Subject: Folding quadcopter frame, 700 mm

Hello,

We make airframes for people who film from the air, and we sell through camera and model dealers. We need a folding quadcopter frame kit, 700 mm from rotor to rotor on the diagonal, about 3,000 a year. The owner adds motors, propellers, electronics and battery.

Ready to fly, it weighs up to 3.5 kg, including 0.8 kg of camera and gimbal and 0.8 kg of battery. The bare frame should stay under 1.5 kg. Each rotor may pull twice its hover share, and people land at 3 g. It works outdoors, on wet grass and in light rain, so the electronics need a cover.

Folded, without propellers, it must fit a case measuring 660 x 470 x 330 mm inside. Folding is done by hand with the cover on, and the arms must lock both spread and folded. Camera and battery must also come off by hand. The picture must not suffer from rotor vibration. Gimbal and camera hang up to 130 mm deep. The craft should stand on a 10 degree slope, spread or folded, with or without the camera.

It has to take:
- motors of size 2814 to 2820, cans up to 36 mm, M3 holes on 19 and 25 mm
- propellers of 12 to 15 inches
- four speed controllers, 55 x 25 x 8 mm, kept out of the wet
- a flight controller with M3 holes on a 45 mm square
- a gimbal with M3 holes on a 30 mm square
- a 19 mm pilot's camera with an M12 lens, at the tail
- receiver and navigation aerials under the cover, which the frame must not screen.

We turn, mill, rout and assemble here. Outside we have sheet metal shops, die casters, plastics and rubber moulders, sheet formers, extruders, printing bureaus and finishers.

Regards

---

**What the frame must carry**

At 3.5 kg each rotor hovers on average at 3.5 × 9.81 / 4 = 8.6 N, so I design each arm for 17 N upward. With the weight 216 mm behind the front rotors, a front one may pull 34.3 × 281 / 497 = 19.4 N, but 176 mm from its pivot it bends its arm less than a rear one. A landing at 3 g gives 3.5 × 9.81 × 3 = 103 N, taken as 100 N on the lower plate, or 50 N a leg when both skids land together. The camera's share at 3 g is 24 N.

**Rotor places and the case**

The front rotors stand 500 mm apart, the rear ones 486 mm, and the two rows 497 mm from each other. That gives 700 mm on the diagonal. Two 15 inch propellers (381 mm) still pass with 105 mm between their tips at the rear.

Rigid arms would be simplest, but spread, the frame is 567 mm over the front pods and the case is 470 mm wide. The arms therefore fold in their own plane. Front arms turn 70 degrees aft and rear arms 30 degrees inward. Folded, the frame is about 420 mm wide, 596 mm long and 292 mm high. Folding the arms downward would bring them among the legs and the camera.

**Two plates instead of one**

A single 4 mm plate weighs as much as two 2 mm plates. It could carry a rear arm's 17 N × 363 mm = 6.2 N m, at about 23 MPa over a 100 mm width. But it holds the arm from one side only. I use two 2 mm plates, 35 mm apart. The arm roots lie between them, and so does the flight controller, on its 45 mm pattern. Twelve spacers and four moulded side blocks tie the plates together; the blocks act as shear webs near the rear pivots and the tray guides.

**Laminate that lets the aerials work**

Carbon laminate would be far stiffer, but it conducts and would surround the aerials. Plates and tubes are phenolic laminate, an insulator that saws, drills and routs cleanly. The price is flexibility.

The arms are 30 mm tubes with a 1 mm wall. A speed controller of 25 x 8 mm measures 26.2 mm across its corners and goes into the 28 mm bore. A 20 mm tube couldn't hold it, and with the same wall it would bend about 3.6 times as far.

The rear tube's second moment is 9,590 mm⁴. With a modulus of about 8 GPa its rotor rises 17 × 363³ / (3 × 8,000 × 9,590) = 3.5 mm. I estimate another 2.9 mm from the plates. At the lock bolt, where holes cut the top and bottom of the tube, 6,170 N mm gives about 14 MPa on the net section, and more at the holes' edges.

**Arm roots that fold and lock**

Each root is a pair of like halves in PA6-GF30, so each kind needs one mould. The front pivot stands 24 mm behind the tube's axis, on lugs, so that the tube folds inside the canopy. The leads leave between the lugs, beside the pivot. The rear pivot passes through the tube itself. There, moulded posts inside the tube take the bolts' pull, which a 1 mm wall would not.

An M4 bolt is the pivot and a second M4 bolt is the lock, 28 mm away at the front and 38 mm at the rear. At 17 N the rear pair sees 17 × 363 / 38 = 162 N at the pivot and 179 N at the lock.

Friction alone could slip, so each lock knob carries a 10 mm pilot, 1.8 mm high, that enters a seat at either end of the lower plate's slot. Three and a half turns at 0.7 mm pitch lower it 2.45 mm and free the arm. The knob stays on its bolt. The bolt's square neck runs in the upper plate's slot, whose ends stop the arm. The front knobs are 18 mm tall, which puts their grip below the canopy's lip ahead of them.

**Motor pods**

Each pod is an upper shell and a cover, moulded in PA6-GF30 and parted in the plane of the tube. Four ear screws squeeze it on the last 40 mm of tube and a peg stops it turning. The well is 38 mm across for cans up to 36 mm. Its floor has four slots for 19 to 25 mm and cooling holes, and its inboard wall has a window for the leads.

A 23 mm spacer in PA6-GF30 lifts each front motor. It is glued into the well, so that nobody leaves it out. A 2814 motor has a 14 mm stator, and I allow 13 mm for its mount, winding heads and bell, so the blades turn at least 23 + 14 + 13 = 50 mm above the well's floor. The canopy under them rises to about 37 mm. The motor's screws pass through the spacer: 3.5 mm of floor and 23 mm of spacer leave 3.5 mm of an M3 x 30 for the motor's thread. Eight of these screws belong in the box, but aren't in the model yet.

Rain that falls into the wells could run into the tubes, through their ends and their peg holes. A rubber plug round the motor's three leads closes each tube inboard of the peg holes, and a 5 mm hole at the lowest point of each cover drains the pod.

**Legs, skids and slopes**

The legs are 20 mm tubes splayed 30 degrees, on 16 mm skids 300 mm apart. The gimbal's seat is 150 mm above the floor. The skids are 255 mm long: at 235 mm, ending 20 mm further forward, the craft would tip backward at about 9 degrees when folded with the pack but no camera. In a landing, 50 N acts 72 mm outboard of the socket's mouth and 46 mm behind the leg. That is about 4,100 N mm of bending, or 15 MPa in the leg. Sockets and tees are moulded, and the sockets bolt into spacers so that both plates take the landing. Rubber caps carry the skid ends.

**A tray that slides off**

Camera and battery could hang on separate quick releases, but that takes two locks and leaves only the camera's mass on the dampers. I hang both on one tray, so the pack's mass steadies the camera. A carrier plate slides into two guides under the frame and one knob locks it. Eight silicone dampers carry the battery plate, and two ties catch it if they pull out.

Two 10 mm rails, 60 mm apart, hold the gimbal plate ahead of the legs. At 3 g each rail bends by 12 N × 68 mm, which is 14 MPa. Slackened, the clamps slide to balance the craft. The pilot's camera sits in a small cage at the tail.

**Canopy**

The cover is vacuum formed in ABS, 1 mm thick. An injection-moulded shell of this area would want a thicker wall. The nose hooks under the lower plate, four bumpers press the lip home, and one thumbscrew holds the rear. It leaves both tool and frame 52 degrees forward of upright, which frees the lip.

**Wires**

Front leads pass an 8 mm grommet in each tube; rear leads pass a 22 mm hole in the block at the tube's end. Windows in the plates bring battery leads up to the electronics.

**Bought parts, assembly and service**

Standoffs, dampers, grommets, bumpers, ties, lock bolts and standard screws are bought. Guides, tray stud, spacers, blocks and sockets go on the open lower plate first. The arms are built aside and laid in, then come the upper plate, pivots, lock bolts and knobs. Legs, tray and canopy follow. An arm comes out again after the upper plate is lifted.

**Check against the brief**

- 700 mm diagonal: met.
- Case: met, about 596 x 420 x 292 mm.
- Frame under 1.5 kg: not certain. I aimed at 1,160 g and expect about 1,360 g, plus 17 g for the eight motor screws. That is only 8% under, so it has to be weighed.
- 3.5 kg ready to fly: likely to be missed. Frame, camera and battery leave 3.5 - 1.38 - 1.6 = 0.52 kg for motors, propellers, controllers and electronics, and four 2814 motors of about 110 g take 0.44 kg of that. The buyer must give the weights and choose a lighter battery or a higher limit, for which the loads must be worked out again.
- Twice hover thrust: not shown. The rear tube's 14 MPa leaves out the peak at its holes and fatigue, which must be worked out against the laminate's strength before release. A rear rotor rises about 6.4 mm. Its effect on flight control is to be tested.
- Landing at 3 g: 15 MPa in the legs with both skids down; landing on one skid doubles it. To be tested.
- Folding by hand with the cover on, locked both ways: met.
- Camera and battery off by hand: met for both together, on the tray; taking off the camera alone needs a tool. I have to ask the buyer whether that will do; if not, the gimbal plate needs hand screws.
- Vibration: to be tested.
- 130 mm camera depth: met at rest, 150 mm before the dampers sag. Whether sag and spreading legs stay within the other 20 mm at 3 g is to be measured.
- 10 degree slope: met by estimate. Folded, with the pack but no camera, the 20 mm added to the skids raise the limit from 9 degrees to at least 12.8: even with the centre of mass at the full 292 mm, tan 9° + 20 / 292 = 0.227. Empty it holds to 14 or more. The price is that a tail-first landing works on the legs with 165 mm of lever instead of 145. At 50 N a leg that is about 30 MPa, and belongs in the landing test.
- Propellers: met. At the front, 12 inch ones just reach the edge of the canopy's cuffs in plan and larger ones sweep over them. Without the spacers a short motor's blades, 27 mm above the well's floor, would strike the canopy and could shatter; with them they pass about 13 mm above it. The instructions must have the owner turn each front propeller over the canopy by hand before the first flight.
- Motor, flight controller and gimbal patterns: met, with M3 slots from 19 to 25 mm and M3 holes on 45 and 30 mm squares.
- Speed controllers: they fit. The rubber plugs shut them off from the rain in the motor wells, at some cost in cooling, and the hole under each pod drains the water that the plugs hold back. Dryness and cooling are to be tested.
- Pilot's camera: met for 19 mm; the cage takes no larger board.
- Aerials: no conducting plates or tubes; range to be tested.
- Rain and wet grass: covered from above, open below; to be tested.
- 3,000 a year: the moulds and the forming tool suit it; not costed.

design.py (build123d, millimetres) builds the pieces and their assembly, and ends with product, the parts list, where each made piece names the folder of its shop programs. Its other words: bodies: what moves as one, the first standing still; joins: how the copies of a body hold; joints: a tree, each at 0 in the pose drawn; after: joints that move first; holds_by: the pair that keeps a setting, or hand, or load; loose: taken away before the rest moves; flexible: thin and springy; stops: copies that meet at the end of a range; order: each copy with the way it comes from, and how far; show: about six seconds of the product at work; comes_out: pulls right out; in_place: wound, tied or threaded where it sits; carries: the load of its use; yearly: how many are made in a year; spec: the ratings, loads, sizes and flows of such a product; tools: tool points with their payload. Part 1 of 2:

FILE: design.py
"""Trooper a 700 mm folding quadcopter frame kit, as sold, without motors and electronics."""
import functools
import math

from build123d import *


# ---------------------------------------------------------------- layout
# The nose points to -y. y = 0 joins the front rotors; heights are counted from the plane of the arms.
ARM_Z = 209  # arm plane over the floor
FRONT_ROTOR, FRONT_HEADING = (250, 0), -8
REAR_ROTOR, REAR_HEADING = (243, 497), 67.5
FRONT_REACH, REAR_REACH = 176, 401  # pivot to rotor, along the arm
FRONT_FOLD, REAR_FOLD = 70, 30
FRONT_LOCK_RADIUS, REAR_LOCK_RADIUS = 28, 38  # pivot to lock bolt: inboard on the front arms, outboard on the rear ones
DRAFT = 1
M2_CLEAR, M3_CLEAR, M4_CLEAR = 2.2, 3.2, 4.2
NUT_POCKET, HEAD_POCKET = 5.7, 5.8  # for ISO 4032 M3 and ISO 4762 M3
TAPPING_D, TAPPING_PILOT = 2.9, 2.3  # screws that cut their own thread in the nylon

# ---------------------------------------------------------------- arms
ARM_D, TUBE_WALL = 30, 1
ROOT_PLAY, ROOT_WALL, ROOT_GAP = 0.05, 2, 0.1  # each half of a root: to its plate, its wall, and back from the split so that it squeezes the tube
PIVOT_BORE, BOLT_L = 4.1, 50  # M4 pivot and lock bolts
NECK, NECK_H, NECK_R, NECK_RECESS = 4, 3.5, 0.8, 1.7  # the lock bolt's square neck runs in a slot of the upper plate, whose ends stop the arm
PIVOT_OFFSET, LUG_L, LUG_W, LUG_TOP = 24, 18, 13, 4  # the front arms turn on lugs behind their tubes, so that they fold inside the canopy
ROOT_EAR_X, ROOT_BOSS_D, ROOT_BOSS_H, RING_FRONT_L = 7, 7, 9.5, 28
LEAD_GROMMET = (8, 11, 14)  # bore, hole and flange: the front motors' leads leave the tube between the lugs, beside the pivot
HEAD_BACK, HEAD_L, HEAD_W, LEAD_HOLE = 19, 9, 35, 22  # the square block that closes each rear tube, ahead of the pivot
SADDLE_W, SADDLE_END, SADDLE_POST_D, SADDLE_HOLE, SADDLE_LAND = 16, 8, 7.5, 7.45, 4.5  # posts are pressed into the tube's holes, and take the bolts' pull
WASHER_D, WASHER_BORE, WASHER_T = 9, 4.3, 0.8  # ISO 7089 M4
KNOB_D, KNOB_RIM, KNOB_EDGE, KNOB_HUB_D, BLACK_KNOB_H, RED_KNOB_H = 20, 5, 0.5, 14, 10, 18  # the rim is knurled, and drawn plain
PILOT_D, PILOT_H, PILOT_LEAD, PILOT_SEAT = 10, 1.8, 0.4, 10.1  # the knob screws its pilot into a seat at either end of the slot
UNLOCK, THUMB_OUT = 1260, 19 * 360  # degrees that a knob is backed off, and until it comes off its thread

# ---------------------------------------------------------------- motor pods: x along the arm, 0 on the rotor axis
POD_BACK, POD_SLEEVE_D, POD_WALL, TUBE_END = -84, 37, 2, -44
POD_GUIDES = [(-82, 9, 14), (-68, 10.5, 16), (-54, 12.5, 18.5), (-40, 17, 21), (-26, 24, 23.5), (-12, 27.5, 24.5),
              (2, 26.5, 24), (15, 22.5, 20.5), (26, 15.5, 14), (34, 6, 5.5), (34, -6, -5.5), (26, -15.5, -14)]  # x, half width, half height
FACET_AT, FACET_ANGLE, FACET_DRAFT = (-12, 25.4), 18, 2
EAR_X, EAR_Y, EAR_D, EAR_H = (-76, -51.5), 19.2, 9, 6.5
SCREW_SEAT = 3.5  # split face to the seats of head and nut
CLAMP_GAP, CLAMP_TO = 0.2, -38  # each shell stands back from the split along the sleeve, so that the ears squeeze the tube
# Propellers over 12 inches sweep over the cuffs: spacers under the front motors set their blades at least 50 above the well's floor.
WELL_D, WELL_FLOOR, WELL_UNDER, WELL_DRAFT = 38, 5, 1.5, 2
MOTOR_BORE, MOTOR_PATTERN = 12, (19, 25)  # M3 motor mount, 19 x 25
VENT_D, VENT_RADIUS = 7, 12.5
LEAD_WINDOW = (12, 6)
LIFT_H, LIFT_HUB_D, LIFT_ARM_W = 23, 18, 9  # the front motors' spacers
DRAIN_X, DRAIN_D = -10, 5  # at the lowest point of the cover
TIP_BOSS_RADIUS, FLANK_BOSS_RADIUS, FLANK_BOSS_ANGLE, BOSS_D = 24.5, 23.6, 120, 9
SPIGOT_D, SPIGOT_H = 5.6, 1.2
PEG_X, PEG_D, PEG_H, PEG_HOLE = -64, 3.8, 2, 4  # keeps the pod from turning on the tube
PLUG_X, PLUG_D, PLUG_L, PLUG_WALL = -78, 28.5, 10, 2  # closes the tube inboard of the peg's holes, which could let in water too
PLUG_LEADS = (7, 2)  # radius and bore of the holes that grip the motor's three leads
STOP_RING_D, STOP_RING_W = 25, 2
RELIEF_L = 15  # between the ears the sleeve is cored to the pod's wall

# ---------------------------------------------------------------- centre frame: half outlines are (x, y, corner radius)
PLATE_T, PLATE_GAP = 2, 35
NOSE_KEY = [(0, -12.5, 0), (25, -12.5, 1.5), (29, -7, 6), (51, 7.7, 10)]  # fits between the canopy's ribs and holds its nose across
LOWER_OUTLINE = [*NOSE_KEY, (78, 7.7, 10), (86, 40, 20), (86, 58, 10), (79, 72, 12), (120, 172, 2.5),
                 (74, 192, 25), (56, 226, 40), (56, 256, 60), (49, 311, 6)]
UPPER_OUTLINE = [(0, 10, 0), (44, 10, 10), (55, -1, 6), (73, -1, 8), (86, 40, 20), (86, 58, 10), (79, 72, 12), (117, 170, 6),
                 (72, 194, 25), (56, 226, 40), (56, 256, 25), (29, 310, 8)]
WINDOWS = [(0, 51, 72, 50, 14), (0, 112, 106, 50, 18)]  # x, y, width, length, radius: cable ways, kept clear of the band between the legs
LOWER_WINDOWS = [(0, 5, 38, 18, 8), (0, 246, 32, 44, 8), (0, 286, 68, 22, 8)]
UPPER_WINDOWS = [(0, 235, 76, 60, 14)]  # over the flight controller
CONTROLLER_Y, CONTROLLER_PATTERN = 240, 45  # flight controller, 45 x 45
SPACER_FLATS, SPACER_TAP = 5, 9
SPACERS = [(30, 16), (24, 304)]
BLOCKS = [((79.5, 85.5), REAR_HEADING), ((51, 234), 90)]  # place and heading
BLOCK_SPAN, BLOCK_W, BLOCK_CORE = 20, 8, (14, 4)
BUMPER_D, NOSE_BUMPER, FLARE_BUMPER = 10, ((62, 5.5), 10), ((94.5, 142), 6)  # place and height: they press the canopy's lip against the lower plate
POST_Y, POST_D = 281, 10

# ---------------------------------------------------------------- landing gear
LEG_D, LEG_SPLAY, LEG_Y, LEG_L = 20, 30, 170, 184
SKID_D, SKID_X, SKID_FRONT, SKID_L = 16, 150, 76, 255
CAP_L, CAP_MOUTH_D, CAP_END_D, CAP_FLOOR, CAP_GRIP = 24, 19, 24.2, 4, 0.7
SKID_Z = 12 - ARM_Z
TEE_HALF_L, TEE_TOP, TEE_WALL, TEE_GUSSET, TEE_GAP, LEG_FOOT = 23, 37, 2.6, 7.5, 0.5, 10
TEE_SCREW, TEE_SEAT = (17.5, 12.5), 5.5
TEE_PEG_Y = 25  # pegs keep the skid from sliding and the tee from swivelling
TEE_CORE = [(12, 11), (14, 11), (14, 16), (18.2, 17), (13.6, 32), (12, 32)]  # cores out each gusset
SOCKET_L, SOCKET_MOUTH_D, SOCKET_BORE = 60, 24, 20.25
FLANGE_L, FLANGE_W, FLANGE_T, FLANGE_SCREWS = 42, 45, 3.5, (26, 35)  # screwed into spacers, so that both plates take a landing
CROSS_BOLT_AT, PAD_W, PAD_Y = 40, 8, 12.5

# ---------------------------------------------------------------- damped tray
TRAY_T = 2.5
CARRIER_DROP, TRAY_STUD_Y, TRAY_TRAVEL = 10, 184, 120
COLLAR_FLATS, COLLAR_LEAD, FORK_MOUTH = 14, 0.8, (12, 5)  # the knob pinches the carrier's fork against a collar
GUIDE_X, GUIDE_FRONT, GUIDE_L, GUIDE_WEB, GUIDE_LIP = 37, 200, 110, 2.2, 2.8
GROOVE_DEPTH, GROOVE_PLAY, SIDE_PLAY, FUNNEL, FUNNEL_L = 3, 0.3, 0.2, 1.5, 8
GUIDE_SCREW_X, GUIDE_SCREW_SPAN, GUIDE_BOSS_D, GUIDE_BOSS_H = 7, 47, 7, 10
CARRIER_HALF_W = GUIDE_X + GROOVE_DEPTH - SIDE_PLAY
TRAY_STOP_Y, STOP_RELIEF = GUIDE_FRONT + GUIDE_L, 2  # the carrier's shoulders meet the guides with its seat over the knob
FORK_TIP = 172
CARRIER_OUTLINE = [(0, FORK_TIP, 0), (11, FORK_TIP, 2), (13, 200, 6), (CARRIER_HALF_W, 205, 6), (CARRIER_HALF_W, TRAY_STOP_Y, 0), (46, TRAY_STOP_Y, 1),
                   (55, 332, 8), (51, 344, 6), (38, 344, 4), (30, 335, 6)]
CARRIER_WINDOWS = [(0, 298, 56, 56, 10)]
DAMPERS = [(13, 216), (13, 238), (13, 260), (46, 335)]  # centred on the weight of camera and pack, and clear of the pack's seat
DAMPER_H, DAMPER_D, DAMPER_NECK, DAMPER_HEAD = 24, 18, 8, 2
TIED, TIE_W, TIE_T, TIE_SLACK = DAMPERS[::2], 2.5, 1, 3  # ties through these pairs catch the tray if dampers pull out
# The pack lies flat under the battery plate, behind the dampers, and balances the camera at the nose. Rails and clamps are on top.
BATTERY_OUTLINE = [(0, 206, 0), (33, 206, 5), (33, 318, 10), (55, 327, 6), (55, 343, 6), (33, 352, 10), (33, 417, 6), (19, 430, 15), (19, 493, 3.5)]
BATTERY_WINDOWS = [(0, 306, 28, 36, 8), (0, 372, 28, 56, 8)]
STRAP_X, STRAP_Y, STRAP_SLOT = 22, (304, 382), (24, 3.2)  # for the buyer's 20 mm battery straps
RAIL_D, RAIL_SPAN, RAIL_FRONT, RAIL_L = 10, 60, 108, 308  # 60 mm camera rails
BATTERY_CLAMP_Y, GIMBAL_CLAMP_SPAN = (278, 409), 46
CLAMP_W, CLAMP_WALL, CLAMP_BAR, CLAMP_STANDOFF = 9, 2.6, 3.5, 0.8  # slackened, the clamps slide on the rails to balance the craft
CLAMP_SCREW_X, CLAMP_BOSS_D, CLAMP_BOSS_H = 20.5, 7, 7.5
SINK_D, SUNK_HEAD = 5.8, 5.5  # for ISO 7050 ST2.9, whose heads lie under the faces for pack and gimbal
GIMBAL_Y, GIMBAL_PATTERN, GIMBAL_BORE, GIMBAL_SIZE = 138, 30, 26, (66, 58, 5)  # holes for the buyer's gimbal, open from above and below

# ---------------------------------------------------------------- camera cage at the tail of the battery plate
CAGE_Y, CAGE_POST_X, CAGE_POST_D, CAGE_H, CAGE_TAP = (436, 489), 15.5, 4, 30, 6
STRIP_W, UPRIGHT_W, TAB_W, TAB_SLOT, TAB_ROOT = 7, 26, 7, (11, 2.2), 0.8
SHELF_Z, LENS_D, LENS_DROP = 21, 12.2, 4  # a 19 mm camera, held by the lock ring of its M12 lens
CORNER_HOLE_D, CORNER_HOLES, ARC_RADIUS, ARC_W, ARC_ANGLE = 4, (19, 23), 10, 2, 60
SHELF_OUTLINE = [(0, -27.5, 0), (TAB_W / 2, -27.5, 0.5), (TAB_W / 2, -25.5, TAB_ROOT), (13, -25.5, 1), (13, 10, 2.4), (8, 10, 2.4),
                 (8, 2, 0.9), (6, 2, 0.9), (6, 25.5, 1), (TAB_W / 2, 25.5, TAB_ROOT), (TAB_W / 2, 27.5, 0.5)]

# ---------------------------------------------------------------- canopy
CANOPY_WALL, CANOPY_PULL, CANOPY_LIP = 1, 52, -27  # it leaves its tool, and the frame, 52 degrees forward of upright
CANOPY_STEP, CANOPY_BLANK = 22, 144  # from one section to the next, outward from the centre line; half width before trimming
CANOPY_SECTIONS = [  # guide points (y, z) from the lip under the nose to the tail
    [(13, -47), (-24, -15), (-41, 12), (-24, 50), (19, 74), (75, 83), (130, 77), (185, 65), (240, 50), (290, 39), (340, 27)],
    [(14, -44), (-21, -13), (-36, 11), (-19, 46), (22, 68), (75, 77), (130, 71), (185, 60), (240, 48), (290, 38), (340, 24)],
    [(23, -36), (-5, -11), (-17, 7), (-6, 34), (26, 50), (75, 58), (130, 55), (185, 46), (240, 40), (290, 33), (340, 14)],
    [(24, -34), (-2, -11), (-11, 7), (-4, 27), (26, 37), (75, 42), (130, 38), (185, 33), (240, 28), (290, 23), (340, 7)],
    [(20, -40), (-12, -12), (-22, 9), (-11, 34), (24, 44), (75, 34), (130, 28), (185, 25), (240, 21), (290, 15), (340, 1)],
    [(17, -44), (-17, -14), (-25, 9), (-12, 36), (24, 46), (75, 30), (130, 23), (185, 23), (240, 18), (290, 11), (340, -3)],
    [(17, -44), (-17, -14), (-25, 9), (-12, 36), (24, 45), (75, 28), (130, 21), (185, 21), (240, 17), (290, 10), (340, -4)]]
CANOPY_PLAN = [(0, -60, 0), (98, -60, 0), (98, 15, 100), (105, 72, 3), (94, 86, 7.5), (106, 118, 60), (127, 168, 6),
               (75, 207, 28), (76, 273, 50), (51, 313, 40), (0, 329, 100)]
RIB_X, RIB_INNER, RIB_HIGH, RIB_FOOT = 46, 0.58, 2.2, 4  # the spine's two steps; the inner one lies at this share of the outer one's x
RIB_SWELL, RIB_CURL, INNER_CURL = (6, -20, 120), (32, 240, 340), (0.3, 72, 145)  # by how much, from y, to y
INNER_FADE, OUTER_FADE, RIM_FADE = (1, 80, 125), (1, 265, 325), (1, 175, 235)
RIM_X, RIM_BEVEL, RIM_W = 87, 0.75, 17  # the turned-down rim of cuffs and flares
CUFF_SWEEP, FLARE_SWEEP = (6, 10, 75), (38, 85, 195)
SEAT_Z, SEAT_D, SEAT_BLEND = 42, 15, 14  # level seat for the grommet
GROMMET_D, GROMMET_HOLE, GROMMET_BORE, GROMMET_LIP = 14, 8, 6, 1.5
THUMB_D, THUMB_H, THUMB_BOSS_D, THUMB_BOSS_H = 15, 2.5, 5.5, 5  # the rim is knurled, and drawn plain
SHOULDER_D, SHOULDER_L, THUMB_SHANK, THUMB_RELIEF = 5.9, 3.4, 11, (3, 2)  # the shoulder squeezes the grommet by 0.6 and seats on the post
CANOPY_LIFT = 150

# ---------------------------------------------------------------- sizes that follow
UPPER_Z = PLATE_GAP / 2  # underside of each plate
LOWER_Z = -UPPER_Z - PLATE_T
CARRIER_Z = LOWER_Z - CARRIER_DROP - TRAY_T
BATTERY_Z = CARRIER_Z - DAMPER_H - TRAY_T
CAGE_Z = BATTERY_Z + TRAY_T
RAIL_Z = CAGE_Z + RAIL_D / 2
ROOT_H = UPPER_Z - ROOT_PLAY
POST_L = SEAT_Z - CANOPY_WALL - GROMMET_LIP - UPPER_Z - PLATE_T
LEG_RISE = (LOWER_Z - SKID_Z) / math.cos(math.radians(LEG_SPLAY))  # skid to lower plate, along the leg
LEG_ROOT_X = SKID_X - LEG_RISE * math.sin(math.radians(LEG_SPLAY))
LEG_TOP = LEG_RISE - LEG_FOOT - LEG_L  # lower plate to the end of the leg
LEG_PEG_AT = LEG_L + LEG_FOOT - TEE_PEG_Y
RING_L = FRONT_LOCK_RADIUS + LUG_W
FRONT_TUBE_L = FRONT_REACH + TUBE_END + FRONT_LOCK_RADIUS + LUG_W / 2
REAR_OVERHANG = HEAD_BACK - ROOT_WALL - 1
REAR_TUBE_L = REAR_REACH + TUBE_END + REAR_OVERHANG
GUIDE_Y = GUIDE_FRONT + GUIDE_L / 2
GUIDE_H = CARRIER_DROP + TRAY_T + GROOVE_PLAY + GUIDE_LIP
GIMBAL_CLAMP_Y = (GIMBAL_Y - GIMBAL_CLAMP_SPAN / 2, GIMBAL_Y + GIMBAL_CLAMP_SPAN / 2)
ON_BASE = (Align.CENTER, Align.CENTER, Align.MIN)
UNDER_BASE = (Align.CENTER, Align.CENTER, Align.MAX)
FLIP, OVER = Rot(180, 0, 0), Rot(0, 180, 0)


def toward(start, angle, length):
    return start[0] + length * math.cos(math.radians(angle)), start[1] + length * math.sin(math.radians(angle))


def both_sides(points):
    return [(side * x, y) for x, y in points for side in (1, -1)]


def slope(angle):
    return math.tan(math.radians(angle))


FRONT_PIVOT = toward(toward(FRONT_ROTOR, FRONT_HEADING, -FRONT_REACH), FRONT_HEADING + 90, PIVOT_OFFSET)
REAR_PIVOT = toward(REAR_ROTOR, REAR_HEADING, -REAR_REACH)
SWINGS = [(FRONT_PIVOT, FRONT_LOCK_RADIUS, FRONT_HEADING + 180, FRONT_FOLD), (REAR_PIVOT, REAR_LOCK_RADIUS, REAR_HEADING, REAR_FOLD)]  # of the lock bolts
PIVOTS = both_sides([FRONT_PIVOT, REAR_PIVOT])
LOCKS = both_sides([toward(pivot, start, radius) for pivot, radius, start, _ in SWINGS])
FOLDED_LOCKS = both_sides([toward(pivot, start + sweep, radius) for pivot, radius, start, sweep in SWINGS])
SPACER_POINTS = both_sides(SPACERS)
BLOCK_POINTS = both_sides([toward(point, heading, way * BLOCK_SPAN / 2) for point, heading in BLOCKS for way in (-1, 1)])
FLANGE_POINTS = both_sides([(LEG_ROOT_X + a * FLANGE_SCREWS[0] / 2, LEG_Y + b * FLANGE_SCREWS[1] / 2) for a in (-1, 1) for b in (-1, 1)])
GUIDE_POINTS = both_sides([(GUIDE_X + GUIDE_SCREW_X, GUIDE_Y + k * GUIDE_SCREW_SPAN) for k in (-1, 0, 1)])
DAMPER_POINTS = both_sides(DAMPERS)
BATTERY_CLAMP_POINTS = both_sides([(CLAMP_SCREW_X, y) for y in BATTERY_CLAMP_Y])
GIMBAL_CLAMP_POINTS = both_sides([(CLAMP_SCREW_X, y) for y in GIMBAL_CLAMP_Y])
CAGE_POINTS = both_sides([(CAGE_POST_X, y) for y in CAGE_Y])
EARS = [Pos(x, side * EAR_Y) * Rot(0, 0, 90) for x in EAR_X for side in (1, -1)]
BOSSES = [Rot(0, 0, angle) * Pos(FLANK_BOSS_RADIUS if angle else TIP_BOSS_RADIUS, 0) * Rot(0, 0, 30)  # the nuts turn their flats to well and cheek
          for angle in (0, FLANK_BOSS_ANGLE, -FLANK_BOSS_ANGLE)]
LUGS = [(side * FRONT_LOCK_RADIUS / 2, PIVOT_OFFSET) for side in (1, -1)]
ROOT_EAR, ROOT_BOSS = (Pos(side * ROOT_EAR_X, -EAR_Y) for side in (1, -1))


# ================================================================ helpers
def outline(half):
    """A face that is symmetric about x = 0, from the corners of its right half."""
    corners = [c for c in half if c[0] or c[2]] + [(-x, y, r) for x, y, r in half[::-1] if x]
    with BuildSketch() as sketch:
        Polygon([c[:2] for c in corners], align=None)
        for x, y, radius in corners:
            if radius:
                fillet(sketch.vertices().sort_by_distance((x, y, 0))[0], radius)
    return sketch.sketch


def taper(d, height, angle=DRAFT):
    """A round boss or core on z = 0 that narrows upward, or widens if the angle is negative."""
    return Solid.make_cone(d / 2, d / 2 - height * slope(angle), height)


def nut_pocket(depth):
    with BuildPart() as pocket:
        with BuildSketch():
            RegularPolygon(NUT_POCKET / 2, 6, major_radius=False)
        extrude(amount=depth, taper=-0.6)
    return pocket.part


def ease(f):
    f = min(max(f, 0), 1)
    return f * f * (3 - 2 * f)


def ramp(y, size, start, end):
    return size * ease((y - start) / (end - start))


def blend(guides, s):
    """The point at s on the cubic spline that these guide points draw."""
    i = min(max(int(s), 0), len(guides) - 4)
    f = s - i
    weights = ((1 - f) ** 3, 3 * f ** 3 - 6 * f * f + 4, -3 * f ** 3 + 3 * f * f + 3 * f + 1, f ** 3)
    return tuple(sum(w * v for w, v in zip(weights, column)) / 6 for column in zip(*guides[i:i + 4]))


def past(a, b):
    return tuple(2 * p - q for p, q in zip(a, b))


# ================================================================ canopy
@functools.cache
def canopy_row(t):
    row = [blend([past(s[0], s[1]), *s, past(s[-1], s[-2])], t) for s in CANOPY_SECTIONS]
    return [row[1], *row, past(row[-1], row[-2])]


def canopy_crown(x, t):
    """The plain surface, at x across and t from the lip (0) to the tail (10)."""
    return Vector(x, *blend(canopy_row(t), abs(x) / CANOPY_STEP))


def canopy_lines(t):
    """Where this row lies fore and aft, and where the inner rib, the outer rib and the rim's ridge cross it."""
    y = canopy_crown(RIB_X, t).Y
    rib = RIB_X + ramp(y, *RIB_SWELL) - ramp(y, *RIB_CURL)
    return y, rib * (RIB_INNER - ramp(y, *INNER_CURL)), rib, RIM_X + ramp(y, *CUFF_SWEEP) + ramp(y, *FLARE_SWEEP)


@functools.cache
def canopy_skin(x, t):
    """The crown with the two steps of the spine, the rim of cuffs and flares and the grommet's seat."""
    y, inner, rib, ridge = canopy_lines(t)
    beyond = lambda edge, radius: (abs(x) - edge + math.hypot(abs(x) - edge, radius)) / 2
    lift = sum(RIB_HIGH * ease((line - abs(x)) / RIB_FOOT + 0.5) * (1 - ramp(y, *fade)) for line, fade in ((inner, INNER_FADE), (rib, OUTER_FADE)))
    lift -= RIM_BEVEL * (beyond(ridge, 1) - beyond(ridge + RIM_W, 4)) * (1 - ramp(y, *RIM_FADE))
    along = (canopy_crown(x, t + 0.01) - canopy_crown(x, t - 0.01)).normalized()
    point = canopy_crown(x, t) + Vector(0, -along.Z, along.Y) * lift
    seat = 1 - ease((math.hypot(x, point.Y - POST_Y) - SEAT_D / 2) / SEAT_BLEND)
    return point + Vector(0, 0, (SEAT_Z - point.Z) * seat)


@functools.cache
def canopy_face(depth):
    """The untrimmed skin, lofted through cross curves, at a depth under the outside."""
    curves = []
    for t in [k / 4 for k in range(30)] + [7.5, 7.7, 7.88] + [8.04 + 0.14 * k for k in range(15)]:
        _, inner, rib, ridge = canopy_lines(t)
        half = [inner * f for f in (0, 0.23, 0.46, 0.66, 0.8, 0.9, 0.95, 1, 1.05, 1.1, 1.18)]
        half += [half[-1] + (0.93 * rib - half[-1]) * f for f in (0.33, 0.7)] + [rib * f for f in (0.93, 0.965, 1, 1.035, 1.07, 1.13)]
        half += [half[-1] + (ridge - half[-1]) * f for f in (0.13, 0.3, 0.5, 0.7, 0.85, 0.95, 1)]
        half += [ridge + (CANOPY_BLANK - ridge) * f for f in (0.04, 0.1, 0.18, 0.28, 0.4, 0.56, 0.76, 1)]
        row = []
        for x in half:
            normal = (canopy_skin(x + 0.5, t) - canopy_skin(x - 0.5, t)).cross(canopy_skin(x, t + 0.01) - canopy_skin(x, t - 0.01))
            row.append(canopy_skin(x, t) - normal.normalized() * depth)
        row = [Vector(-p.X, p.Y, p.Z) for p in row[:0:-1]] + row
        curves.append(Wire([Edge.make_bspline(row, [0] * 3 + list(range(len(row) - 2)) + [len(row) - 3] * 3, 3)]))
    return Shell.make_loft(curves).face()


def make_canopy():
    outer, inner = canopy_face(0), canopy_face(CANOPY_WALL)
    rims = [Face.make_surface_from_curves(a, b) for a, b in zip(outer.edges(), inner.edges())]
    with BuildPart() as canopy:
        add(Solid(Shell([outer, inner, *rims])))
        extrude(outline(CANOPY_PLAN), 100, both=True, mode=Mode.INTERSECT)
        with Locations(Rot(CANOPY_PULL, 0, 0) * Pos(0, 0, CANOPY_LIP)):  # the lip that hooks under the lower plate
            Box(300, 100, 40, align=UNDER_BASE, mode=Mode.SUBTRACT)
        with Locations((0, POST_Y, SEAT_Z)):
            Cylinder(GROMMET_HOLE / 2, 20, mode=Mode.SUBTRACT)
    return canopy.part


def make_canopy_screw():
    with BuildPart() as screw:
        Cylinder(THUMB_D / 2, THUMB_H, align=ON_BASE)
        chamfer(screw.edges().filter_by(GeomType.CIRCLE), 0.4)
        Cylinder(THUMB_BOSS_D / 2, THUMB_H + THUMB_BOSS_H, align=ON_BASE)
        fillet(screw.edges().group_by(Axis.Z)[-1], 2)
        Cylinder(SHOULDER_D / 2, SHOULDER_L, align=UNDER_BASE)
        with Locations((0, 0, -SHOULDER_L)):
            Cylinder(THUMB_RELIEF[0] / 2, THUMB_RELIEF[1], align=UNDER_BASE)
        with Locations((0, 0, -SHOULDER_L - THUMB_RELIEF[1])):
            Cylinder(2, THUMB_SHANK - THUMB_RELIEF[1], align=UNDER_BASE)  # M4
        chamfer(screw.edges().group_by(Axis.Z)[0], 0.5)
    return screw.part


# ================================================================ motor pods
@functools.cache
def pod_egg(wall):
    """The teardrop with its two flat cheeks, at a depth under the outside."""
    sections = []
    for k in range(27):
        s = k * 8.35 / 26
        (x, wide, high), ahead = blend(POD_GUIDES, s), blend(POD_GUIDES, s + 0.01)
        run, fall = ahead[0] - x, wide - ahead[1]
        back, thin = (wall * v / math.hypot(run, fall) for v in (fall, run))
        ring = [Vector(x - back, (wide - thin) * math.sin(a), (thin - high) * math.cos(a)) for a in (n * math.pi / 12 for n in range(24))]
        sections.append(Wire([Edge.make_spline(ring, periodic=True, parameters=list(range(25)))]))
    with BuildPart() as egg:
        add(Solid.make_loft(sections))
        for side in (1, -1):
            with Locations(Pos(FACET_AT[0], side * FACET_AT[1]) * Rot(0, 0, side * FACET_ANGLE) * Rot(side * FACET_DRAFT, 0, 0) * Pos(0, side * (10 - wall))):
                Box(140, 20, 80, mode=Mode.SUBTRACT)
    return egg.part


def along_arm(d, start, end):
    return Solid.make_cylinder(d / 2, end - start, Plane((start, 0, 0), x_dir=(0, 0, -1), z_dir=(1, 0, 0)))


@functools.cache
def pod_outside(top):
    """One half as the cavity forms it. The top shell has the motor well and the nut pockets, the cover the counterbores."""
    with BuildPart() as half:
        add(pod_egg(0))
        add(along_arm(POD_SLEEVE_D, POD_BACK, -28))
        with Locations(*EARS):
            add(taper(EAR_D, EAR_H))
        Box(300, 100, 60, align=UNDER_BASE, mode=Mode.SUBTRACT)
        with Locations(Pos(POD_BACK, 0) * Rot(0, DRAFT, 0) * Pos(-5, 0)):
            Box(10, 60, 60, mode=Mode.SUBTRACT)
        with Locations(*[place * Pos(0, 0, SCREW_SEAT) for place in EARS + BOSSES]):
            add(nut_pocket(20) if top else taper(HEAD_POCKET, 20, -0.6), mode=Mode.SUBTRACT)
        if top:
            add(pod_well(), mode=Mode.SUBTRACT)
    return half.part


def pod_well():
    with BuildPart() as well:
        with Locations((0, 0, WELL_FLOOR)):
            add(taper(WELL_D, 25, -WELL_DRAFT))
        fillet(well.edges().sort_by(Axis.Z)[0], 1)
    return well.part


def pod_seat(top):
    """The tube's seat, up to the stop ring. The cover has the peg."""
    with BuildPart() as seat:
        add(along_arm(ARM_D, POD_BACK - 5, TUBE_END + 1))
        with Locations(Pos(TUBE_END, 0) * Rot(0, -DRAFT, 0) * Pos(5 + ARM_D / 2 * slope(DRAFT), 0)):
            Box(10, 40, 40, mode=Mode.SUBTRACT)
        with BuildSketch():
            with Locations((PEG_X, ARM_D / 2 - 1)):
                Trapezoid(RELIEF_L + 2, (POD_SLEEVE_D - ARM_D) / 2 - POD_WALL + 1, 50, align=(Align.CENTER, Align.MIN))
        revolve(axis=Axis.X)
        if not top:
            with Locations((PEG_X, 0, ARM_D / 2 - PEG_H)):
                add(taper(PEG_D, PEG_H + 3, -DRAFT), mode=Mode.SUBTRACT)
    return seat.part


@functools.cache
def pod_inside(top):
    """The room in one half, with all holes, as the core forms it."""
    with BuildPart() as room:
        add(pod_egg(POD_WALL))
        with Locations(Pos(TUBE_END + STOP_RING_W, 0) * Rot(0, DRAFT, 0) * Pos(-25, 0)):
            Box(50, 60, 60, mode=Mode.SUBTRACT)
        with Locations(*[place * Pos(0, 0, -2) for place in BOSSES]):
            add(taper(BOSS_D, 30, -DRAFT), mode=Mode.SUBTRACT)
        if top:
            with Locations((0, 0, WELL_UNDER)):
                add(taper(WELL_D + 4, 30, -WELL_DRAFT), mode=Mode.SUBTRACT)
            with Locations(Pos(-14, 0, 3.5) * Rot(0, -12, 0)):  # the moat round the well stops before it gets too narrow
                Box(60, 70, 30, align=(Align.MIN, Align.CENTER, Align.MIN), mode=Mode.SUBTRACT)
            with BuildSketch(Plane.XY.offset(-1)):  # window for the motor's leads
                with Locations((-WELL_D / 2 - 3, 0)):
                    Rectangle(10, LEAD_WINDOW[0])
            add(extrude(amount=1 + WELL_FLOOR + LEAD_WINDOW[1], taper=DRAFT, mode=Mode.PRIVATE) - pod_well())
            with BuildSketch(Plane.XY.offset(WELL_FLOOR)):
                Circle(MOTOR_BORE / 2)
                with PolarLocations(VENT_RADIUS, 4):
                    Circle(VENT_D / 2)
                with PolarLocations(sum(MOTOR_PATTERN) / 4, 4, 45):
                    SlotCenterToCenter((MOTOR_PATTERN[1] - MOTOR_PATTERN[0]) / 2, M3_CLEAR)
            extrude(amount=-WELL_FLOOR - 1, taper=-DRAFT)
            with Locations(*[place * Pos(0, 0, -1) for place in BOSSES]):
                add(taper(SPIGOT_D + 0.2, SPIGOT_H + 1.2))
        else:
            with Locations((DRAIN_X, 0)):
                Cylinder(DRAIN_D / 2, 40, align=ON_BASE)
        add(along_arm(STOP_RING_D, TUBE_END - 1, TUBE_END + STOP_RING_W + 2))
        add(pod_seat(top))
        with Locations(*[place * Pos(0, 0, -2) for place in EARS + BOSSES]):
            Cylinder(M3_CLEAR / 2, SCREW_SEAT + 2, align=ON_BASE)
        with Locations((CLAMP_TO, 0, CLAMP_GAP)):
            Box(CLAMP_TO - POD_BACK + 5, 56, 2, align=(Align.MAX, Align.CENTER, Align.MAX))
    return room.part


def pod_spigots():
    return [place * FLIP * (taper(SPIGOT_D, SPIGOT_H) - Solid.make_cylinder(M3_CLEAR / 2, SPIGOT_H)) for place in BOSSES]


def make_pod_shell():
    with BuildPart() as shell:
        add(pod_outside(True))
        add(pod_inside(True), mode=Mode.SUBTRACT)
    return shell.part


def make_pod_cover():
    with BuildPart() as cover:
        add(pod_outside(False))
        add(pod_inside(False), mode=Mode.SUBTRACT)
        add(pod_spigots())
    return cover.part


def make_motor_spacer():
    """Lifts a front motor, so that its propeller clears the canopy. Air and leads pass between the four arms."""
    with BuildPart() as spacer:
        add(taper(LIFT_HUB_D, LIFT_H, 0.6))
        for angle in (45, 135):
            with BuildSketch():
                SlotCenterToCenter(MOTOR_PATTERN[1], LIFT_ARM_W, rotation=angle)
            extrude(amount=LIFT_H, taper=0.6)
        add(taper(MOTOR_BORE, LIFT_H, -0.6), mode=Mode.SUBTRACT)
        with BuildSketch():
            with PolarLocations(sum(MOTOR_PATTERN) / 4, 4, 45):
                SlotCenterToCenter((MOTOR_PATTERN[1] - MOTOR_PATTERN[0]) / 2, M3_CLEAR)
        extrude(amount=LIFT_H, taper=-0.6, mode=Mode.SUBTRACT)
    return spacer.part


def make_lead_plug():
    """A cup whose floor faces the motor."""
    with BuildPart() as plug:
        with BuildSketch(Plane.YZ):
            Circle(PLUG_D / 2)
            with PolarLocations(PLUG_LEADS[0], 3):
                Circle(PLUG_LEADS[1] / 2, mode=Mode.SUBTRACT)
        extrude(amount=PLUG_L)
        with BuildSketch(Plane.YZ):
            Circle(PLUG_D / 2 - PLUG_WALL)
        extrude(amount=PLUG_L - PLUG_WALL, mode=Mode.SUBTRACT)
    return plug.part


# ================================================================ arms
def tube(d, length):
    with BuildPart() as part:
        with BuildSketch(Plane.YZ):
            Circle(d / 2)
            Circle(d / 2 - TUBE_WALL, mode=Mode.SUBTRACT)
        extrude(amount=length)
    return part.part


def arm_tube(length):
    with BuildPart() as part:
        add(tube(ARM_D, length))
        with Locations((length + PEG_X - TUBE_END, 0)):
            Cylinder(PEG_HOLE / 2, 2 * ARM_D, mode=Mode.SUBTRACT)
    return part.part


def make_front_tube():
    """The same on both sides: it is turned over, so that the leads' hole faces aft."""
    with BuildPart() as part:
        add(arm_tube(FRONT_TUBE_L))
        with Locations((RING_L / 2, 0)):
            Cylinder(PEG_HOLE / 2, 2 * ARM_D, mode=Mode.SUBTRACT)
            Cylinder(LEAD_GROMMET[1] / 2, ARM_D, rotation=(-90, 0, 0), align=ON_BASE, mode=Mode.SUBTRACT)
    return part.part


def make_rear_tube():
    with BuildPart() as part:
        add(arm_tube(REAR_TUBE_L))
        with Locations((REAR_OVERHANG, 0), (REAR_OVERHANG + REAR_LOCK_RADIUS, 0)):
            Cylinder(SADDLE_HOLE / 2, 2 * ARM_D, mode=Mode.SUBTRACT)
    return part.part


def neck_recess():
    """Keeps the lock bolt from turning in the half of a root that lies on top."""
    with BuildPart() as recess:
        with BuildSketch(Plane.XY.offset(ROOT_H)):
            RectangleRounded(PIVOT_BORE + 0.1, PIVOT_BORE + 0.1, NECK_R)
        extrude(amount=-NECK_RECESS)
    return recess.part


def lugs(wall):
    """The plan of a front clamp's two lugs, at a depth under the outside."""
    with BuildSketch() as plan:
        with Locations(*[(x, y - LUG_L / 2) for x, y in LUGS]):
            SlotCenterToCenter(LUG_L, LUG_W - 2 * wall, rotation=90)
    return plan.sketch


def front_clamp_outside():
    """x along the tube, y toward the lugs. Two like halves make a clamp: a screw from each draws it shut at the front, and pivot and lock bolt behind."""
    with BuildPart() as clamp:
        add(along_arm(ARM_D + 2 * ROOT_WALL, -RING_L, RING_L))
        with BuildSketch():  # shorter at the front, where it swings past the canopy
            add(outline([(RING_FRONT_L / 2, -ARM_D, 0), (RING_L / 2 - 0.5, 0, 0), (RING_L / 2 - 0.5, ARM_D, 0)]))
        extrude(amount=ROOT_H, taper=DRAFT, mode=Mode.INTERSECT)
        extrude(lugs(0), ROOT_H, taper=0.6)
        with Locations(ROOT_EAR):
            add(taper(ROOT_BOSS_D, SCREW_SEAT))
        with Locations(ROOT_EAR * Pos(0, 0, SCREW_SEAT)):
            add(taper(HEAD_POCKET, ROOT_H, -0.6), mode=Mode.SUBTRACT)
        with Locations(ROOT_BOSS):
            add(taper(ROOT_BOSS_D, ROOT_BOSS_H))
        with Locations(*LUGS):
            add(neck_recess(), mode=Mode.SUBTRACT)
    return clamp.part


def front_clamp_inside():
    with BuildPart() as room:
        add(along_arm(ARM_D, -RING_L, RING_L))
        with Locations((0, 0, ARM_D / 2 - PEG_H)):
            add(taper(PEG_D, PEG_H + 1, -DRAFT), mode=Mode.SUBTRACT)
        extrude(lugs(ROOT_WALL), ROOT_H - LUG_TOP, taper=0.6)
        with Locations(*LUGS):
            Cylinder(PIVOT_BORE / 2, ROOT_H, align=ON_BASE)
        Cylinder(LEAD_GROMMET[2] / 2 + 0.2, ARM_D, rotation=(-90, 0, 0), align=ON_BASE)
        with Locations(ROOT_EAR):
            Cylinder(M3_CLEAR / 2, SCREW_SEAT, align=ON_BASE)
        with Locations(ROOT_BOSS):
            add(taper(TAPPING_PILOT + 0.2, ROOT_BOSS_H, 0.6))
        for gap, side in ((CLAMP_GAP, Align.MAX), (ROOT_GAP, Align.MIN)):
            Box(2 * RING_L, 2 * ARM_D, gap, align=(Align.CENTER, side, Align.MIN))
    return room.part


def make_front_clamp():
    with BuildPart() as clamp:
        add(front_clamp_outside())
        add(front_clamp_inside(), mode=Mode.SUBTRACT)
    return clamp.part


def rear_clamp_outside():
    """x along the tube, 0 at the pivot. Two like halves, each a saddle with half of the square block, are squeezed on the tube by pivot and lock bolt."""
    with BuildPart() as clamp:
        with BuildSketch(Plane.XY.offset(ROOT_GAP)):
            with Locations((HEAD_L / 2 - HEAD_BACK, 0)):
                RectangleRounded(HEAD_L, HEAD_W, 1.5)
            with Locations((HEAD_L - HEAD_BACK - ROOT_WALL, 0)):
                RectangleRounded(HEAD_BACK - HEAD_L + ROOT_WALL + REAR_LOCK_RADIUS + SADDLE_END, SADDLE_W, 2, align=(Align.MIN, Align.CENTER))
        extrude(amount=ROOT_H - ROOT_GAP, taper=0.6)
        with Locations((REAR_LOCK_RADIUS, 0)):
            add(neck_recess(), mode=Mode.SUBTRACT)
    return clamp.part


def rear_clamp_inside():
    with BuildPart() as room:
        add(along_arm(ARM_D, -REAR_OVERHANG, REAR_REACH))
        add(along_arm(LEAD_HOLE, -HEAD_BACK - 1, 0))
        with BuildSketch():
            with Locations((HEAD_L / 2 - HEAD_BACK, 0)):
                RectangleRounded(HEAD_L - 2 * ROOT_WALL, HEAD_W - 2 * ROOT_WALL, 0.5)
        extrude(amount=ROOT_H - ROOT_WALL, taper=0.6)
        for x in (0, REAR_LOCK_RADIUS):
            with Locations(Pos(x, 0, ROOT_H) * FLIP):
                Cylinder(SADDLE_POST_D / 2, SADDLE_LAND, align=ON_BASE, mode=Mode.SUBTRACT)
                add(Pos(0, 0, SADDLE_LAND) * taper(SADDLE_POST_D, ROOT_H - ROOT_GAP - SADDLE_LAND, 0.6), mode=Mode.SUBTRACT)
                add(taper(PIVOT_BORE, ROOT_H, -0.6))
    return room.part


def make_rear_clamp():
    with BuildPart() as clamp:
        add(rear_clamp_outside())
        add(rear_clamp_inside(), mode=Mode.SUBTRACT)
    return clamp.part


def knob(height):
    with BuildPart() as part:
        with Locations((0, 0, -height)):
            Cylinder(KNOB_D / 2, KNOB_RIM, align=ON_BASE)
        chamfer(part.edges().filter_by(GeomType.CIRCLE), KNOB_EDGE)
        Cylinder(KNOB_HUB_D / 2, height - KNOB_RIM, align=UNDER_BASE)
        Cylinder(PILOT_D / 2, PILOT_H, align=ON_BASE)
        chamfer(part.edges().group_by(Axis.Z)[-1], PILOT_LEAD)
        Cylinder(2, 3 * height, mode=Mode.SUBTRACT)  # M4
    return part.part


def make_black_knob():
    return knob(BLACK_KNOB_H)


def make_red_knob():
    return knob(RED_KNOB_H)


# ================================================================ centre frame
def windowed(half, windows):
    with BuildSketch() as plate:
        add(outline(half))
        for x, y, width, length, radius in windows:
            with Locations((x, y)):
                RectangleRounded(width, length, radius, mode=Mode.SUBTRACT)
    return plate.sketch


def fold_slots():
    """The ways of the four lock bolts. Their ends are flat, and meet the bolts' necks."""
    with BuildSketch() as slots:
        for pivot, radius, start, sweep in SWINGS:
            apex = toward(pivot, start + sweep / 2, -(NECK / 2 + 0.03) / math.sin(math.radians(sweep / 2)))
            with BuildSketch(mode=Mode.PRIVATE) as slot:
                with Locations(pivot):
                    Circle(radius + M4_CLEAR / 2)
                    Circle(radius - M4_CLEAR / 2, mode=Mode.SUBTRACT)
                Polygon(apex, toward(apex, start, 2 * radius), toward(apex, start + sweep, 2 * radius), align=None, mode=Mode.INTERSECT)
                fillet(slot.vertices(), NECK_R)
            add(slot.sketch)
        mirror(about=Plane.YZ)
    return slots.sketch


def main_plate(half, windows):
    """What the two main plates share."""
    with BuildSketch() as plate:
        add(windowed(half, WINDOWS + windows))
        add(fold_slots(), mode=Mode.SUBTRACT)
        with Locations(*SPACER_POINTS, *FLANGE_POINTS, *BLOCK_POINTS):
            Circle(M3_CLEAR / 2, mode=Mode.SUBTRACT)
        with Locations(*PIVOTS):
            Circle(PIVOT_BORE / 2, mode=Mode.SUBTRACT)
    return plate.sketch


def make_lower_plate():
    with BuildPart() as plate:
        with BuildSketch():
            add(main_plate(LOWER_OUTLINE, LOWER_WINDOWS))
            with Locations(*LOCKS, *FOLDED_LOCKS):
                Circle(PILOT_SEAT / 2, mode=Mode.SUBTRACT)
            with Locations(*GUIDE_POINTS):
                Circle(M3_CLEAR / 2, mode=Mode.SUBTRACT)
            with Locations((0, CONTROLLER_Y)), GridLocations(CONTROLLER_PATTERN, CONTROLLER_PATTERN, 2, 2):
                Circle(M3_CLEAR / 2, mode=Mode.SUBTRACT)
            with Locations((0, TRAY_STUD_Y)):
                Circle(PIVOT_BORE / 2, mode=Mode.SUBTRACT)
        extrude(amount=PLATE_T)
    return plate.part


def make_upper_plate():
    with BuildPart() as plate:
        with BuildSketch():
            add(main_plate(UPPER_OUTLINE, UPPER_WINDOWS))
            with Locations((0, POST_Y)):
                Circle(M4_CLEAR / 2, mode=Mode.SUBTRACT)
        extrude(amount=PLATE_T)
    return plate.part


def make_side_block():
    """A shear web between the plates, ahead of each rear pivot and over each tray guide. It is parted at half height, with draft both ways."""
    with BuildPart() as block:
        with BuildSketch():
            SlotCenterToCenter(BLOCK_SPAN, BLOCK_W)
        extrude(amount=PLATE_GAP / 2, taper=0.6)
        with BuildSketch():
            SlotOverall(*BLOCK_CORE)
            with GridLocations(BLOCK_SPAN, 0, 2, 1):
                Circle(TAPPING_PILOT / 2 - 0.1)
        extrude(amount=PLATE_GAP / 2, taper=-0.6, mode=Mode.SUBTRACT)
        mirror(about=Plane.XY)
    return block.part


# ================================================================ landing gear
def make_leg():
    with BuildPart() as leg:
        add(tube(LEG_D, LEG_L))
        with Locations((CROSS_BOLT_AT - LEG_TOP, 0)):
            Cylinder(M3_CLEAR / 2, 2 * LEG_D, rotation=(90, 0, 0), mode=Mode.SUBTRACT)
        with Locations((LEG_PEG_AT, 0)):
            Cylinder(PEG_HOLE / 2, 2 * LEG_D, mode=Mode.SUBTRACT)
    return leg.part


def make_skid():
    with BuildPart() as skid:
        add(tube(SKID_D, SKID_L))
        with Locations((LEG_Y - SKID_FRONT, 0)):
            Cylinder(PEG_HOLE / 2, 2 * SKID_D, mode=Mode.SUBTRACT)
    return skid.part


FLANGE_PLANE = Plane(Rot(0, LEG_SPLAY, 0))  # the lower plate's underside, seen from the socket, whose z runs up the leg


def leg_socket_body():
    """The socket as moulded, with a cored bore."""
    with BuildPart() as socket:
        with Locations((0, 0, -SOCKET_L)):
            add(taper(SOCKET_MOUTH_D, SOCKET_L + 10, -0.6))
        with BuildSketch(Plane.XY.offset(-CROSS_BOLT_AT - 6)):  # pads for the cross bolt
            Rectangle(PAD_W, 2 * (PAD_Y - 6 * slope(0.6)))
        extrude(amount=SOCKET_L, taper=-0.6)
        with BuildSketch(FLANGE_PLANE):
            RectangleRounded(FLANGE_L, FLANGE_W, 5)
        with BuildSketch(FLANGE_PLANE.offset(-FLANGE_T)):
            with Locations((FLANGE_T * slope(LEG_SPLAY), 0)):
                RectangleRounded(FLANGE_L - 0.3, FLANGE_W - 0.3, 4.85)
        loft()
        split(bisect_by=FLANGE_PLANE, keep=Keep.BOTTOM)
        with Locations((0, 0, -SOCKET_L)):
            add(taper(LEG_D - 0.2, SOCKET_L + 10), mode=Mode.SUBTRACT)
    return socket.part


def make_leg_socket():
    with BuildPart() as socket:
        add(leg_socket_body())
        with Locations((0, 0, -LEG_TOP)):
            Cylinder(SOCKET_BORE / 2, SOCKET_L, align=UNDER_BASE, mode=Mode.SUBTRACT)
            Cone(SOCKET_BORE / 2, 0, SOCKET_BORE / 2 / slope(59), align=ON_BASE, mode=Mode.SUBTRACT)
        with Locations((0, 0, -CROSS_BOLT_AT)):
            Cylinder(M3_CLEAR / 2, 2 * LEG_D, rotation=(90, 0, 0), mode=Mode.SUBTRACT)
        with Locations(FLANGE_PLANE), GridLocations(*FLANGE_SCREWS, 2, 2):
            Cylinder(M3_CLEAR / 2, 4 * FLANGE_T, mode=Mode.SUBTRACT)
    return socket.part


def tee_outside():
    """x along the skid, y up the leg. Two like halves make a tee: each has one counterbore and one pilot hole."""
    skid, leg = SKID_D / 2 + TEE_WALL, LEG_D / 2 + TEE_WALL
    plan = [(0, -skid - 1, 0), (TEE_HALF_L, -skid - 1, 0), (TEE_HALF_L, skid - 2, 6), (leg + 1.5, TEE_TOP, 1)]
    with BuildPart() as tee:
        Cylinder(skid, 2 * TEE_HALF_L + 2, rotation=(0, 90, 0))
        with BuildSketch():
            Polygon((0, 0), (skid - 1, 0), (leg, LEG_FOOT + 3), (leg, TEE_TOP + 1), (0, TEE_TOP + 1), align=None)
        revolve(axis=Axis.Y)
        Box(2 * TEE_HALF_L + 2, TEE_TOP + 1, TEE_GUSSET, align=(Align.CENTER, Align.MIN, Align.MIN))
        extrude(outline(plan).moved(Pos(0, 0, TEE_GAP)), leg, taper=DRAFT, mode=Mode.INTERSECT)
        with Locations((*TEE_SCREW, TEE_SEAT)):
            add(taper(HEAD_POCKET, 10, -0.6), mode=Mode.SUBTRACT)
    return tee.part


def tee_inside():
    with BuildPart() as room:
        with BuildSketch():
            Polygon((0, 0), (SKID_D / 2 - 1.5, 0), (LEG_D / 2 - 1.5, LEG_FOOT - 0.1), (LEG_D / 2, LEG_FOOT), (LEG_D / 2, TEE_TOP + 5), (0, TEE_TOP + 5), align=None)
        revolve(axis=Axis.Y)
        Cylinder(SKID_D / 2, 2 * TEE_HALF_L + 10, rotation=(0, 90, 0))
        with Locations((0, 0, SKID_D / 2 - PEG_H), (0, TEE_PEG_Y, LEG_D / 2 - PEG_H)):
            add(taper(PEG_D, PEG_H + 3, -DRAFT), mode=Mode.SUBTRACT)
        with Locations(TEE_SCREW):
            Cylinder(M3_CLEAR / 2, TEE_SEAT, align=ON_BASE)
        with Locations((-TEE_SCREW[0], TEE_SCREW[1])):
            Cylinder(TAPPING_PILOT / 2, TEE_GUSSET, align=ON_BASE)
        with BuildSketch() as cores:
            Polygon(TEE_CORE, align=None)
            fillet(cores.vertices(), 0.6)
            mirror(about=Plane.YZ)
        extrude(amount=TEE_GUSSET - TEE_WALL, taper=DRAFT)
    return room.part


def make_tee_half():
    with BuildPart() as tee:
        add(tee_outside())
        add(tee_inside(), mode=Mode.SUBTRACT)
    return tee.part


def make_skid_cap():
    with BuildPart() as cap:
        Cone(CAP_END_D / 2, CAP_MOUTH_D / 2, CAP_L, align=ON_BASE)
        fillet(cap.edges().sort_by(Axis.Z)[0], 1)
        with Locations((0, 0, CAP_FLOOR)):
            Cylinder((SKID_D - CAP_GRIP) / 2, CAP_L, align=ON_BASE, mode=Mode.SUBTRACT)
        chamfer(cap.edges().group_by(Axis.Z)[-1].sort_by(SortBy.LENGTH)[0], 0.5)
    return cap.part


# ================================================================ damped tray
def guide_pilots():
    return [Pos(GUIDE_SCREW_X, k * GUIDE_SCREW_SPAN) * FLIP * Solid.make_cylinder(TAPPING_PILOT / 2, GUIDE_BOSS_H - 1.5) for k in (-1, 0, 1)]

def make_tray_guide():
    """A channel for the carrier's edge, with a funnel at either end. x = 0 at the tips of its lips, z = 0 on the lower plate."""
    roof, floor, end = -CARRIER_DROP, GUIDE_LIP - GUIDE_H, GUIDE_L / 2
    with BuildPart() as guide:
        with BuildSketch():
            Rectangle(2 * (GROOVE_DEPTH + GUIDE_WEB), GUIDE_L)
        extrude(amount=-GUIDE_H, taper=0.6)
        split(bisect_by=Plane.YZ)
        with BuildSketch(Plane.YZ):
            Polygon((0, roof), (0, floor), (end - FUNNEL_L, floor), (end, floor - FUNNEL), (end, roof + FUNNEL), (end - FUNNEL_L, roof), align=None)
            Rectangle(end, CARRIER_DROP - GUIDE_LIP, align=(Align.MIN, Align.MAX))
            mirror(about=Plane.YZ)
        extrude(amount=GROOVE_DEPTH, mode=Mode.SUBTRACT)
        with Locations(Pos(GUIDE_SCREW_X, 0) * FLIP), GridLocations(0, GUIDE_SCREW_SPAN, 1, 3):
            add(taper(GUIDE_BOSS_D, GUIDE_BOSS_H))
        add(guide_pilots(), mode=Mode.SUBTRACT)
    return guide.part


def make_tray_collar():
    """The nut of the tray's stud, and the abutment of its knob."""
    corner, face = COLLAR_FLATS / 2 / math.cos(math.radians(30)), COLLAR_FLATS / 2 - COLLAR_LEAD
    with BuildPart() as collar:
        with BuildSketch(Plane.XZ):
            Polygon((2, 0), (face, 0), (corner, corner - face), (corner, CARRIER_DROP - corner + face), (face, CARRIER_DROP), (2, CARRIER_DROP), align=None)  # M4
        revolve(axis=Axis.Z)
        with BuildSketch():
            RegularPolygon(COLLAR_FLATS / 2, 6, major_radius=False)
        extrude(amount=CARRIER_DROP, mode=Mode.INTERSECT)
    return collar.part


def make_carrier_plate():
    with BuildPart() as plate:
        with BuildSketch():
            add(windowed(CARRIER_OUTLINE, CARRIER_WINDOWS))
            with Locations(*DAMPER_POINTS):
                Circle(DAMPER_NECK / 2, mode=Mode.SUBTRACT)
            with Locations((0, TRAY_STUD_Y)):
                Circle(PILOT_SEAT / 2, mode=Mode.SUBTRACT)
                Rectangle(M4_CLEAR, 20, align=(Align.CENTER, Align.MAX), mode=Mode.SUBTRACT)
            Polygon((FORK_MOUTH[0] / 2, FORK_TIP), (M4_CLEAR / 2, FORK_TIP + FORK_MOUTH[1]), (-M4_CLEAR / 2, FORK_TIP + FORK_MOUTH[1]), (-FORK_MOUTH[0] / 2, FORK_TIP),
                    align=None, mode=Mode.SUBTRACT)
            with Locations(*both_sides([toward((CARRIER_HALF_W, TRAY_STOP_Y), -45, STOP_RELIEF / 2)])):
                Circle(STOP_RELIEF, mode=Mode.SUBTRACT)
        extrude(amount=TRAY_T)
    return plate.part


def make_battery_plate():
    """Drawn with the pack's face up, as it is routed."""
    with BuildPart() as plate:
        with BuildSketch():
            add(windowed(BATTERY_OUTLINE, BATTERY_WINDOWS))
            with Locations(*DAMPER_POINTS):
                Circle(DAMPER_NECK / 2, mode=Mode.SUBTRACT)
            with Locations(*both_sides([(STRAP_X, y) for y in STRAP_Y])):
                SlotOverall(*STRAP_SLOT, rotation=90, mode=Mode.SUBTRACT)
            with Locations(*CAGE_POINTS):
                Circle(M2_CLEAR / 2, mode=Mode.SUBTRACT)
            with Locations(*[(0, y) for y in CAGE_Y]):
                SlotOverall(*TAB_SLOT, mode=Mode.SUBTRACT)
        extrude(amount=TRAY_T)
        with Locations((0, 0, TRAY_T)), Locations(*BATTERY_CLAMP_POINTS):
            CounterSinkHole(M3_CLEAR / 2, SINK_D / 2, counter_sink_angle=90)
    return plate.part


def make_gimbal_plate():
    """Drawn with the gimbal's face up, as it is routed."""
    with BuildPart() as plate:
        with BuildSketch():
            RectangleRounded(*GIMBAL_SIZE)
            Circle(GIMBAL_BORE / 2, mode=Mode.SUBTRACT)
            with GridLocations(GIMBAL_PATTERN, GIMBAL_PATTERN, 2, 2):
                Circle(M3_CLEAR / 2, mode=Mode.SUBTRACT)
        extrude(amount=TRAY_T)
        with Locations((0, 0, TRAY_T)), GridLocations(2 * CLAMP_SCREW_X, GIMBAL_CLAMP_SPAN, 2, 2):
            CounterSinkHole(M3_CLEAR / 2, SINK_D / 2, counter_sink_angle=90)
    return plate.part


def make_rail():
    return tube(RAIL_D, RAIL_L)


def rail_clamp_outside():
    """A bridge that presses both rails against a plate, which lies at z = 0."""
    seat = RAIL_D / 2 + CLAMP_WALL
    with BuildPart() as clamp:
        with BuildSketch(Plane.XZ):
            with Locations(*both_sides([(RAIL_SPAN / 2, RAIL_D / 2)])):
                Circle(seat)
                Polygon((-seat, 0), (-seat - 0.1, -RAIL_D / 2), (seat + 0.1, -RAIL_D / 2), (seat, 0), align=None)
            Rectangle(RAIL_SPAN, CLAMP_STANDOFF + CLAMP_BAR, align=(Align.CENTER, Align.MIN))
        extrude(amount=CLAMP_W, both=True)
        with BuildSketch(Plane.XY.offset(CLAMP_STANDOFF)):
            Rectangle(2 * RAIL_SPAN, CLAMP_W)
        extrude(amount=2 * RAIL_D, taper=DRAFT, mode=Mode.INTERSECT)
        with Locations((0, 0, CLAMP_STANDOFF)), GridLocations(2 * CLAMP_SCREW_X, 0, 2, 1):
            add(taper(CLAMP_BOSS_D, CLAMP_BOSS_H))
    return clamp.part


def rail_clamp_inside():
    with BuildPart() as room:
        with BuildSketch(Plane.XZ):
            with Locations(*both_sides([(RAIL_SPAN / 2, RAIL_D / 2)])):
                Circle(RAIL_D / 2)
                Polygon((-RAIL_D / 2, 0), (-RAIL_D / 2 - 0.1, -RAIL_D / 2), (RAIL_D / 2 + 0.1, -RAIL_D / 2), (RAIL_D / 2, 0), align=None)
        extrude(amount=CLAMP_W, both=True)
        with GridLocations(2 * CLAMP_SCREW_X, 0, 2, 1):
            Cylinder(TAPPING_PILOT / 2, CLAMP_STANDOFF + CLAMP_BOSS_H, align=ON_BASE)
    return room.part


def make_rail_clamp():
    with BuildPart() as clamp:
        add(rail_clamp_outside())
        add(rail_clamp_inside(), mode=Mode.SUBTRACT)
    return clamp.part


# ================================================================ camera cage
def make_cage_strip():
    with BuildPart() as strip:
        with BuildSketch():
            SlotCenterToCenter(2 * CAGE_POST_X, STRIP_W)
            SlotOverall(*TAB_SLOT, mode=Mode.SUBTRACT)
            with GridLocations(2 * CAGE_POST_X, 0, 2, 1):
                Circle(M2_CLEAR / 2, mode=Mode.SUBTRACT)
        extrude(amount=PLATE_T)
    return strip.part


def make_cage_upright():
    tab, side = TAB_W / 2, UPRIGHT_W / 2
    half = [(0, -PLATE_T, 0), (tab, -PLATE_T, 0.5), (tab, 0, TAB_ROOT), (side, 0, 1), (side, CAGE_H, 1), (tab, CAGE_H, TAB_ROOT), (tab, CAGE_H + PLATE_T, 0.5)]
    with BuildPart() as upright:
        with BuildSketch():
            add(outline(half))
            with Locations((0, SHELF_Z + PLATE_T / 2)):
                SlotOverall(*TAB_SLOT, mode=Mode.SUBTRACT)
            with Locations((0, CAGE_H / 2 - LENS_DROP)):
                Circle(LENS_D / 2, mode=Mode.SUBTRACT)
            with Locations((0, CAGE_H / 2)), GridLocations(*CORNER_HOLES, 2, 2):
                Circle(CORNER_HOLE_D / 2, mode=Mode.SUBTRACT)
            for start in (0, 180):
                with BuildLine(mode=Mode.PRIVATE) as way:
                    CenterArc((0, CAGE_H / 2), ARC_RADIUS, start - ARC_ANGLE / 2, ARC_ANGLE)
                SlotArc(way.edge(), ARC_W, mode=Mode.SUBTRACT)
        extrude(amount=PLATE_T)
    return upright.part


def make_cage_shelf():
    with BuildPart() as shelf:
        extrude(outline(SHELF_OUTLINE), PLATE_T)
    return shelf.part


# ================================================================ bought parts
CAP_HEADS = {2: (3.8, 2, 1.5), 3: (5.5, 3, 2.5), 4: (7, 4, 3)}  # ISO 4762: head diameter, height, key
BUTTON_HEADS = {3: (5.7, 1.65, 2), 4: (7.6, 2.2, 2.5)}  # ISO 7380
NUTS = {3: (5.5, 2.4, 4), 4: (7, 3.2, 5)}  # across flats, height to ISO 4032, height to ISO 10511
